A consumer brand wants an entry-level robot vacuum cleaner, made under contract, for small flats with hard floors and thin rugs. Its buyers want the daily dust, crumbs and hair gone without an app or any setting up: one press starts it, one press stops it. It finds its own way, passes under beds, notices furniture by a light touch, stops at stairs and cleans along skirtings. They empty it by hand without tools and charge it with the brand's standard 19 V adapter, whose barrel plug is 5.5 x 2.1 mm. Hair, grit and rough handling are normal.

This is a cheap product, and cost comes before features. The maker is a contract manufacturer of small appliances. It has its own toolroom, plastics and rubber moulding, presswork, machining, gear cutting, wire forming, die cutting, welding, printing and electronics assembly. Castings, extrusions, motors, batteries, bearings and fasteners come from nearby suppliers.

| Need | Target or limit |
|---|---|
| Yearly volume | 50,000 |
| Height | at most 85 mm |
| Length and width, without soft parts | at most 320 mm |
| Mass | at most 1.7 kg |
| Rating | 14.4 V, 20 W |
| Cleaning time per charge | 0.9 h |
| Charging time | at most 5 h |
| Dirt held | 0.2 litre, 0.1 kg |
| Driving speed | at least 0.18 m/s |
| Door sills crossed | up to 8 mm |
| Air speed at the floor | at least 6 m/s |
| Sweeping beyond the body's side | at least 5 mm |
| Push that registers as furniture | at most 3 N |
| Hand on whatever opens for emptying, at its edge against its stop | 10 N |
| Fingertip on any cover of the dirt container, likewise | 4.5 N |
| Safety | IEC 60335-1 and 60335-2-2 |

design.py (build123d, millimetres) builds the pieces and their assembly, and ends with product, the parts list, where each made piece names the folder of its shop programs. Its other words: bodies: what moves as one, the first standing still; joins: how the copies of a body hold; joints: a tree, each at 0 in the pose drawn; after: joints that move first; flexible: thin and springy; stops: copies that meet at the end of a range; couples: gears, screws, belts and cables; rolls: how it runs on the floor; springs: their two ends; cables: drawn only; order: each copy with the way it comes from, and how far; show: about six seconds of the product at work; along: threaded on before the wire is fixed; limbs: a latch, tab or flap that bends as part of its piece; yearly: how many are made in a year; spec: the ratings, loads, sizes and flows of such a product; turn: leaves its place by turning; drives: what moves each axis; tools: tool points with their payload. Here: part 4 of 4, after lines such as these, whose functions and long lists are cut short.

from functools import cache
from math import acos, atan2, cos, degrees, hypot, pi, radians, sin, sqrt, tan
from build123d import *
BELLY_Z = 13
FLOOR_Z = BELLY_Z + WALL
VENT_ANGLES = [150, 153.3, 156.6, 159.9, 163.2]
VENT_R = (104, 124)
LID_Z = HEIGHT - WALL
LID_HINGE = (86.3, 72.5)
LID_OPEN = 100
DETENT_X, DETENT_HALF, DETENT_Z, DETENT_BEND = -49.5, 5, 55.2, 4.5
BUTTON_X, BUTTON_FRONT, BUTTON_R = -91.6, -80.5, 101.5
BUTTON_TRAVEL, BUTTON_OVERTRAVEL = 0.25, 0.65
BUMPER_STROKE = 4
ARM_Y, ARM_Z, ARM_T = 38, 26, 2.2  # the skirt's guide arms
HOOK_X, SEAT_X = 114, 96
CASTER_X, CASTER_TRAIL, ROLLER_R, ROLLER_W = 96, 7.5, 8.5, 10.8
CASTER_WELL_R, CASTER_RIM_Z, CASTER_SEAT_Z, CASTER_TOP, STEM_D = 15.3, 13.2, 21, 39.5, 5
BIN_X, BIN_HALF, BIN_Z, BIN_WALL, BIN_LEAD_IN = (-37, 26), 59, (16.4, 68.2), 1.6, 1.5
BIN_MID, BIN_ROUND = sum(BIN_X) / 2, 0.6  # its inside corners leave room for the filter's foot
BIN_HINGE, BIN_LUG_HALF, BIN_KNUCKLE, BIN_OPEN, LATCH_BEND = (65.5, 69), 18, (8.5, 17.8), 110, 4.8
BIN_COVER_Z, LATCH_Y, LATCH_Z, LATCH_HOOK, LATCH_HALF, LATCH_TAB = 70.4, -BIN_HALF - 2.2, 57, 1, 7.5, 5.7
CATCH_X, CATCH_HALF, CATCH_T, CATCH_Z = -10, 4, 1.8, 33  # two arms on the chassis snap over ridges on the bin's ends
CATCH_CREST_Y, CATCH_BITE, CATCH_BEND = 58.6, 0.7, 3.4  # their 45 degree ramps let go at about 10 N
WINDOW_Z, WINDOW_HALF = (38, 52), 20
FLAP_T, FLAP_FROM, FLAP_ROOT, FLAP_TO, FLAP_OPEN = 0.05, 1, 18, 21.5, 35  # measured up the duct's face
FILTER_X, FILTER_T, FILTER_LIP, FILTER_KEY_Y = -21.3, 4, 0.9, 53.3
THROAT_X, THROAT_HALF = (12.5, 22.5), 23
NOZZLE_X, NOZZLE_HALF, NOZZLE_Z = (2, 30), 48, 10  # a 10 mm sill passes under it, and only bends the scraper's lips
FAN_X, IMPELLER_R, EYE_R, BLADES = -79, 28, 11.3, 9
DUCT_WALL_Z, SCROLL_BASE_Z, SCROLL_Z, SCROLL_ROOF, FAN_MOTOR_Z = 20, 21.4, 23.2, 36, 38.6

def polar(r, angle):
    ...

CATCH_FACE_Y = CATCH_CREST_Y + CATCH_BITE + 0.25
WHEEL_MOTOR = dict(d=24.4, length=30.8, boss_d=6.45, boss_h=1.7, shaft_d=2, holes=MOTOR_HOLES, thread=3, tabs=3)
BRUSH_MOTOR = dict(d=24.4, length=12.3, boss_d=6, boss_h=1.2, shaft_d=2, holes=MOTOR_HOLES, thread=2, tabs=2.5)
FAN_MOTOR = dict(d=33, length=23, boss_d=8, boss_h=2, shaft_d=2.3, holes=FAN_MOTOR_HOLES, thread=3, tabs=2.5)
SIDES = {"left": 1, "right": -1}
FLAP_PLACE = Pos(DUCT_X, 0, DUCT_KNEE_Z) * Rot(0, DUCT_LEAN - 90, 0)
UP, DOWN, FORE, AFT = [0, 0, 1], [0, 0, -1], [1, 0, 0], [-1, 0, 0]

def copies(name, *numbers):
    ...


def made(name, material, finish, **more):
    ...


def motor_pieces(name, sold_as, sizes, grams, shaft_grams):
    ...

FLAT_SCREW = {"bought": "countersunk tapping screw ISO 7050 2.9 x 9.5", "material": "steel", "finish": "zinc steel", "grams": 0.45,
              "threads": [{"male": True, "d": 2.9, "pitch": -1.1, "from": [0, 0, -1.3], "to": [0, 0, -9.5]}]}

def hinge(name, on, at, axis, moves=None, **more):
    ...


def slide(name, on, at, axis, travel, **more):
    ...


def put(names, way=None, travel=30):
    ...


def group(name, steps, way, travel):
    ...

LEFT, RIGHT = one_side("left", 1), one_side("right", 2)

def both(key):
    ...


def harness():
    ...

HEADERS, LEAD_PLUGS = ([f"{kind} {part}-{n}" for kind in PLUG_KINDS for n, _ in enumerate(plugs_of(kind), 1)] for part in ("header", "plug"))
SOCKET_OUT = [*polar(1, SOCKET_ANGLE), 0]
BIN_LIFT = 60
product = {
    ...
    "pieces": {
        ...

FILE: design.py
        **made("Brush gear", "PA6", "#e8e0c8 plastic"),
        **made("Brush gear cover", "PA6", "black plastic"),
        **made("Brush pinion", "acetal (POM)", "white plastic"),
        **made("Brush hub left", "TPE", "black rubber"),
        **made("Brush hub right", "TPE", "black rubber"),
        **made("Caster fork", "acetal (POM)", "black plastic"),
        **made("Caster roller", "PA6", "dark grey plastic"),
        **made("Scraper", "TPE", "grey rubber"),
        **made("Bin", "ABS", "clear"),  # bin and cover are of the clear grade, MABS
        **made("Bin cover", "ABS", "clear"),
        **made("Flap", "PET", "clear", flexible=True),
        **made("Filter frame", "ABS", "grey plastic"),
        **made("Filter sheet", "felt", "white felt"),  # open polyester filter fleece
        # The gaskets are soft, half-open EPDM foam with an adhesive back, squeezed about 30% by narrow beads.
        **{k: v for name in ("Inlet gasket", "Outlet gasket", "Cover gasket", "Duct gasket") for k, v in made(name, "foam", "dark grey foam").items()},
        **made("Impeller", "ABS", "grey plastic"),
        **made("Shroud", "ABS", "grey plastic"),
        **made("Battery contact", "phosphor bronze", "nickel", flexible=True),
        **made("Main board", "FR4", "green"),
        **made("Button board", "FR4", "green"),
        **made("Drop sensor board", "FR4", "green"),
        **motor_pieces("Wheel motor", "brushed DC motor 370, 12 V, 6000 rpm, long knurled shaft, suppressed by a varistor and capacitors inside", WHEEL_MOTOR, 50, 0.6),
        **motor_pieces("Brush motor", "brushed DC motor 300, 12 V, 5000 rpm, knurled shaft, suppressed by a varistor and capacitors inside", BRUSH_MOTOR, 21.6, 0.3),
        **motor_pieces("Fan motor", "brushed DC motor 520, 14.4 V, 9 W, 13000 rpm, knurled shaft, suppressed by a varistor and capacitors inside", FAN_MOTOR, 66, 0.5),
        "Battery": {"bought": "NiMH battery pack 14.4 V 850 mAh, 12 AA cells, with thermal fuse", "material": "steel", "finish": "#3c8a4c plastic", "grams": 250},
        "Charging socket": {"bought": "DC barrel socket 5.5 x 2.1, 24 V 2.5 A", "material": "pbt", "finish": "black plastic", "grams": 1.6},
        "Switch": {"bought": "tactile switch 6 x 6 x 7, surface mount, 1.6 N", "material": "pa6", "finish": "black plastic", "grams": 0.25},
        "Switch plunger": {"bought": "tactile switch 6 x 6 x 7, surface mount, 1.6 N", "material": "pom", "finish": "grey plastic", "grams": 0.058},
        "Light barrier": {"bought": "slotted optical sensor ITR9608, 5 V", "material": "pc", "finish": "black plastic", "grams": 0.7},
        "Drop sensor": {"bought": "reflective infrared sensor TCRT5000, 5 V", "material": "pc", "finish": "black plastic", "grams": 0.4},
        "Thermistor": {"bought": "NTC bead thermistor 10 kohm, 3 mm, with insulated leads", "material": "pbt", "finish": "black plastic", "grams": 0.08},
        "Supply header": {"bought": "JST XH header, 3 ways, 3 A", "material": "pa6", "finish": "white plastic", "grams": 0.4},
        "Supply plug": {"bought": "JST XH plug, 3 ways, 3 A", "material": "pa6", "finish": "white plastic", "grams": 0.33},
        "Power header": {"bought": "JST XH header, 2 ways, 3 A", "material": "pa6", "finish": "white plastic", "grams": 0.3},
        "Power plug": {"bought": "JST XH plug, 2 ways, 3 A", "material": "pa6", "finish": "white plastic", "grams": 0.25},
        "Input header": {"bought": "JST PH header, 3 ways, 2 A", "material": "pa6", "finish": "white plastic", "grams": 0.24},
        "Input plug": {"bought": "JST PH plug, 3 ways, 2 A", "material": "pa6", "finish": "white plastic", "grams": 0.2},
        "Bridge header": {"bought": "JST PH header, 2 ways, 2 A", "material": "pa6", "finish": "white plastic", "grams": 0.18},
        "Bridge plug": {"bought": "JST PH plug, 2 ways, 2 A", "material": "pa6", "finish": "white plastic", "grams": 0.15},
        "Signal header": {"bought": "JST PH header, 4 ways, 2 A", "material": "pa6", "finish": "white plastic", "grams": 0.3},
        "Signal plug": {"bought": "JST PH plug, 4 ways, 2 A", "material": "pa6", "finish": "white plastic", "grams": 0.25},
        "Button header": {"bought": "JST PH header, 5 ways, 2 A", "material": "pa6", "finish": "white plastic", "grams": 0.36},
        "Button plug": {"bought": "JST PH plug, 5 ways, 2 A", "material": "pa6", "finish": "white plastic", "grams": 0.3},
        "Bristle tuft": {"bought": "tuft of nylon bristles 0.15 x 48", "material": "pa6", "finish": "#e4e0e2 plastic", "grams": 0.2, "flexible": True},
        "Axle bush": {"bought": "sintered bronze bush 4 x 8 x 4", "material": "sintered bronze SINT-A50, oil-soaked", "finish": "bronze, brass-coloured", "grams": 1.0},
        "Spindle bush": {"bought": "sintered bronze bush ISO 2795 6 x 10 x 4", "material": "sintered bronze SINT-A50, oil-soaked", "finish": "bronze, brass-coloured", "grams": 1.3},
        "Caster washer": {"bought": "large or penny washer ISO7093 M2.5, 8 x 0.8, zinc steel", "material": "steel", "finish": "zinc steel", "grams": 0.28},
        **{name: {"bought": "stainless hinge pin 2 x 16, knurled at one end", "material": "stainless steel 304", "finish": "steel", "grams": 0.39}
           for name in ("Lid pin", "Caster pin", "Bin pin")},
        "Gear pin": {"bought": "ISO2338 3x24"},
        "Brush gear pin": {"bought": "ISO2338 3x16"},
        **{name: {"bought": "TAPPING 2.9x9.5"} for name in ("Shell screw", "Fan screw")},
        **{name: {"bought": "TAPPING 2.2x9.5"} for name in ("Bumper screw", "Case screw", "Brush cover screw")},
        **{name: {"bought": "TAPPING 2.2x6.5"} for name in ("Button board screw", "Main board screw", "Drop sensor screw", "Caster screw")},
        **{name: FLAT_SCREW for name in ("Wheel cover screw", "Nozzle screw", "Battery cover screw")},
        "Contact screw": {"bought": "TAPPING 2x4.5"},
        # The motors' screws are locked by a dry nylon patch, since liquid thread lock cracks ABS; it isn't listed as a join
        "Wheel motor screw": {"bought": "ISO7045 M3x4"},
        "Brush motor screw": {"bought": "ISO7045 M2x4"},
        "Fan motor screw": {"bought": "ISO10642 M3x6"}},
    "bodies": {"frame": ["Chassis-1"], **LEFT["bodies"], **RIGHT["bodies"],
               "fan": ["Impeller-1", "Shroud-1", "Fan motor shaft-1"],
               "bumper": ["Bumper-1", "Bumper strip-1", "Bumper skirt-1", *copies("Bumper screw", 1, 2, 3, 4)],
               "caster": ["Caster fork-1", "Caster pin-1", "Caster washer-1", "Caster screw-1"], "caster roller": ["Caster roller-1"],
               "lid": ["Lid-1", "Lid pin-1", "Lid pin-2"], "button": ["Button-1", "Switch plunger-1"],
               "bin": ["Bin-1", "Flap-1", "Bin pin-1", "Bin pin-2"], "bin cover": ["Bin cover-1", "Cover gasket-1"], "filter": ["Filter frame-1", "Filter sheet-1"]},
    "joins": [*both("joins"),
              ["Impeller-1", "Fan motor shaft-1", "press"], ["Shroud-1", "Impeller-1", "weld"], ["Bumper strip-1", "Bumper-1", "glue"],
              ["Caster pin-1", "Caster fork-1", "press"], ["Lid pin-1", "Lid-1", "press"], ["Lid pin-2", "Lid-1", "press"], ["Button-1", "Switch plunger-1", "rests"],
              ["Bin pin-1", "Bin-1", "press"], ["Bin pin-2", "Bin-1", "press"],
              ["Flap-1", "Bin-1", "glue"], ["Cover gasket-1", "Bin cover-1", "glue"], ["Filter sheet-1", "Filter frame-1", "glue"],
              ["Inlet gasket-1", "Chassis-1", "glue"], ["Outlet gasket-1", "Scroll base-1", "glue"], ["Duct gasket-1", "Scroll base-1", "glue"],
              ["Charging socket-1", "Socket holder-1", "press"], ["Switch-1", "Button board-1", "solder"],
              *[[part, "Main board-1", "solder"] for part in [*HEADERS, *copies("Light barrier", 1, 2), "Thermistor-1"]],
              *[[male, female, "press"] for male, female in zip(LEAD_PLUGS, HEADERS)],
              *[[f"Drop sensor-{n}", f"Drop sensor board-{n}", "solder"] for n in (1, 2, 3)]],
    "joints": [*both("joints"),
               hinge("fan", "frame", (FAN_X, 0, FAN_MOTOR_Z), UP),
               hinge("caster", "frame", (CASTER_X, 0, CASTER_SEAT_Z), UP),
               hinge("caster roller", "caster", (CASTER_X - CASTER_TRAIL, 0, ROLLER_R), (0, 1, 0)),
               # A slanted blow also yaws the bumper by up to 1.5 degrees in its slots, and trips that side's barrier
               slide("bumper", "frame", (HOOK_X, 0, ARM_Z), AFT, BUMPER_STROKE),
               slide("button", "frame", (BUTTON_X, 0, LID_Z), DOWN, BUTTON_TRAVEL),
               hinge("lid", "frame", (LID_HINGE[0], 0, LID_HINGE[1]), (0, 1, 0), range=[0, LID_OPEN], after={"lid detent": DETENT_BEND}),
               slide("bin", "frame", (BIN_MID, 0, 40), UP, BIN_LIFT, comes_out=True, holds_by="hand",
                     after={"lid": LID_OPEN, "left catch": CATCH_BEND, "right catch": CATCH_BEND}),
               hinge("bin cover", "bin", (BIN_MID, *BIN_HINGE), AFT, range=[0, BIN_OPEN], after={"lid": LID_OPEN, "bin": BIN_LIFT, "cover latch": LATCH_BEND}),
               slide("filter", "bin", (FILTER_X + FILTER_T / 2, 0, 40), UP, 55, comes_out=True, holds_by=["Filter sheet-1", "Bin-1"],
                     after={"lid": LID_OPEN, "bin": BIN_LIFT, "bin cover": BIN_OPEN})],

    "limbs": [{"name": "lid detent", "of": "Lid-1", "box": [[DETENT_X - 2.2, -DETENT_HALF - 1, DETENT_Z - 1], [DETENT_X + 2, DETENT_HALF + 1, LID_Z - 0.5]],
               "at": [DETENT_X, 0, LID_Z - 0.5], "axis": [0, -1, 0], "range": [0, DETENT_BEND]},
              {"name": "cover latch", "of": "Bin cover-1", "box": [[BIN_MID - LATCH_HALF - 1, LATCH_Y - LATCH_TAB - 1, LATCH_Z - LATCH_TAB - 2], [BIN_MID + LATCH_HALF + 1, -BIN_HALF - 1, BIN_COVER_Z - 0.3]],
               "at": [BIN_MID, -BIN_HALF - 2.7, BIN_COVER_Z - 0.3], "axis": AFT, "range": [0, LATCH_BEND], "after": {"lid": LID_OPEN, "bin": BIN_LIFT}},
              *[{"name": f"{side} catch", "of": "Chassis-1", "at": [CATCH_X, s * (CATCH_FACE_Y + 1), FLOOR_Z + 0.3], "axis": [-s, 0, 0], "range": [0, CATCH_BEND],
                 "box": [[CATCH_X - CATCH_HALF - 0.5, s * CATCH_FACE_Y - 2.5, FLOOR_Z + 0.3], [CATCH_X + CATCH_HALF + 0.5, s * CATCH_FACE_Y + 2.5, CATCH_Z + 5]]}
                for side, s in SIDES.items()],
              {"name": "flap", "of": "Flap-1", "box": [[FLAP_FROM - 1, -WINDOW_HALF - 3, -1], [FLAP_ROOT, WINDOW_HALF + 3, 1]],
               "at": list((FLAP_PLACE * Pos(FLAP_ROOT, 0, FLAP_T / 2)).position), "axis": [0, 1, 0], "range": [0, FLAP_OPEN]}],
    "stops": [*both("stops"),
              *[{"joint": "bumper", "at": at, "between": ["Bumper skirt-1", "Chassis-1"]} for at in (0, BUMPER_STROKE)],
              *[{"joint": "lid", "at": at, "between": ["Lid-1", "Top shell-1"]} for at in (0, LID_OPEN)],
              {"joint": "bin cover", "at": BIN_OPEN, "between": ["Bin cover-1", "Bin-1"]}],
    "couples": both("couples"),
    "springs": both("springs"),
    # fan: 9 W at 68% and 13000 rpm; about 650 Pa shut off, and 4 litres a second against 470 Pa: 7 m/s at the floor, 8.5 m/s in throat and riser
    "drives": [*both("drives"), {"joint": "fan", "by": ["Fan motor-1", "Fan motor shaft-1"], "rated": 0.0045, "peak": 0.025, "speed": 78000}],
    "rolls": {"along": FORE, "wheels": [["left wheel", "Tyre-1"], ["right wheel", "Tyre-2"], ["caster roller", "Caster roller-1"]]},
    "tools": [{"on": "Bin-1", "at": [BIN_MID, 0, 40], "payload_kg": 0.1}],  # 0.2 litres of dirt
    # Rails:  battery 14.4 V, 0.9 A running and 2.5 A at most, from the bay's contacts through the battery pair and a resettable fuse;
    #         5 V, 0.1 A, from the main board's regulator; charger 19 V, 0.25 A, from the socket through the charger pair.
    # Wheel motors: one H-bridge each (3.6 A, limited to 0.5 A), through the wheel pairs. The worms hold them; there is no brake or encoder.
    # Fan (0.63 A, started softly) and brush motors (0.04 A each): low-side MOSFETs of 5 A with flyback diodes, through the fan and brush pairs.
    # The 12 V motors are pulsed down from the pack's voltage. The controller reads a shunt for each wheel, the fan and the brushes;
    # after a second of stall current, or of wheels that slip, it backs off, then stops all drives and beeps.
    # Drop sensors: three controller inputs, through the drop leads. Light barriers and the thermistor that lies on the pack: on the main board.
    # Button and its two lamps: through the button lead; a press stops all drives.
    # Soldered ends are relieved with a bead of hot melt, which isn't drawn
    "cables": harness(),
    "order": [
        put("Chassis-1"), *both("order"),
        *group("caster unit", [put("Caster fork-1"), put("Caster roller-1", DOWN), put("Caster pin-1", (0, -1, 0))], DOWN, 30),
        put("Caster washer-1", UP, 40), put("Caster screw-1", UP, 45),
        *group("nozzle unit", [put("Nozzle-1"), put("Scraper-1", UP)], DOWN, 30), put(copies("Nozzle screw", 1, 2), DOWN), put("Inlet gasket-1", UP, 60),
        *[step for n in (1, 2, 3) for step in group(f"drop sensor {n}", [put(f"Drop sensor board-{n}"), put(f"Drop sensor-{n}", DOWN)], UP, 60)],
        put(copies("Drop sensor screw", 1, 2, 3), UP, 50),
        put(copies("Battery contact", 1, 2), UP, 50), put(copies("Contact screw", 1, 2), UP),
        *group("fan unit", [put(["Fan motor-1", "Fan motor shaft-1"]), put("Scroll-1", DOWN), put(copies("Fan motor screw", 1, 2), DOWN),
                            *group("closed impeller", [put("Impeller-1"), put("Shroud-1", DOWN)], DOWN, 20),
                            put("Scroll base-1", DOWN), put("Duct gasket-1", DOWN), put("Outlet gasket-1", UP, 45)], UP, 55),
        put(copies("Fan screw", 1, 2, 3), UP, 55),
        *group("button unit", [put("Button board-1"), put(["Switch-1", "Switch plunger-1"], UP)], UP, 30),
        put(copies("Button board screw", 1, 2), UP), put("Button-1", UP),
        *group("sprung skirt", [put("Bumper skirt-1"), put(copies("Bumper spring", 1, 2), AFT)], UP, 60),
        *group("socket unit", [put("Socket holder-1"), put("Charging socket-1", [-v for v in SOCKET_OUT])], UP, 45),
        *group("main board unit", [put("Main board-1"), put(HEADERS, UP), put([*copies("Light barrier", 1, 2), "Thermistor-1"], DOWN)], UP, 30),
        put(copies("Main board screw", 1, 2, 3, 4), UP), put(LEAD_PLUGS, UP),
        # All leads are hooked in and plugged before the shell, which carries none, comes down. The bin really goes in last, through the open lid
        *group("top", [put("Top shell-1"),
                       *group("dust bin", [put("Bin-1"), put("Flap-1", UP, 40), *group("filter unit", [put("Filter frame-1"), put("Filter sheet-1", FORE)], UP, 60),
                                           *group("sealed cover", [put("Bin cover-1"), put("Cover gasket-1", DOWN)], UP, 20), put("Bin pin-1", FORE), put("Bin pin-2", AFT)], UP, BIN_LIFT),
                       {"put": ["Lid-1"], "turn": {"at": [LID_HINGE[0], 0, LID_HINGE[1]], "axis": [0, 1, 0], "angle": 30}, "path": [[0, 0, 2], [-3, 0, 4], [0, 0, 30]]},
                       *[{"put": [f"Lid pin-{n}"], "path": [[0, s * 13, 0], [0, 0, -50]]} for n, s in ((1, 1), (2, -1))]], UP, 50),
        put(copies("Shell screw", *range(1, 7)), DOWN, 60),
        *group("bumper unit", [put("Bumper-1"), put("Bumper strip-1", FORE)], UP, 55), put(copies("Bumper screw", 1, 2, 3, 4), DOWN),
        put("Battery-1", DOWN, 40), put("Battery cover-1", DOWN), put(copies("Battery cover screw", 1, 2), DOWN), *both("last")],
    "show": [{"move": {"button": BUTTON_TRAVEL}, "seconds": 0.3}, {"move": {"button": 0}, "light": True, "seconds": 0.3},
             {"move": {"roll": 300, "left brush": 1440, "right brush": 1440, "fan": 7200}, "seconds": 2, "steady": True},
             {"move": {"bumper": BUMPER_STROKE}, "seconds": 0.3},
             {"move": {"roll": 150, "bumper": 0, "left brush": 2160, "right brush": 2160, "fan": 10800}, "seconds": 1, "steady": True},
             {"move": {"lid detent": DETENT_BEND}, "seconds": 0.2}, {"move": {"lid": LID_OPEN}, "seconds": 1},
             {"move": {"left catch": CATCH_BEND, "right catch": CATCH_BEND}, "seconds": 0.2}, {"move": {"bin": BIN_LIFT}, "seconds": 1}],
    "spec": {"size": [280, 280, 75], "grams": 1470, "volts": 14.4, "watts": 20, "run_hours": 0.9,
             "loads": [{"joint": "lid", "newtons": 10}, {"joint": "bin cover", "newtons": 4.5}],  # a hand and a fingertip, against the open stops
             "flows": [{"of": "air", "in": [sum(THROAT_X) / 2, 0, NOZZLE_Z - 3], "out": [*polar(sum(VENT_R) / 2, -VENT_ANGLES[2]), BELLY_Z + 1], "open": {"flap": FLAP_OPEN}}]},
}
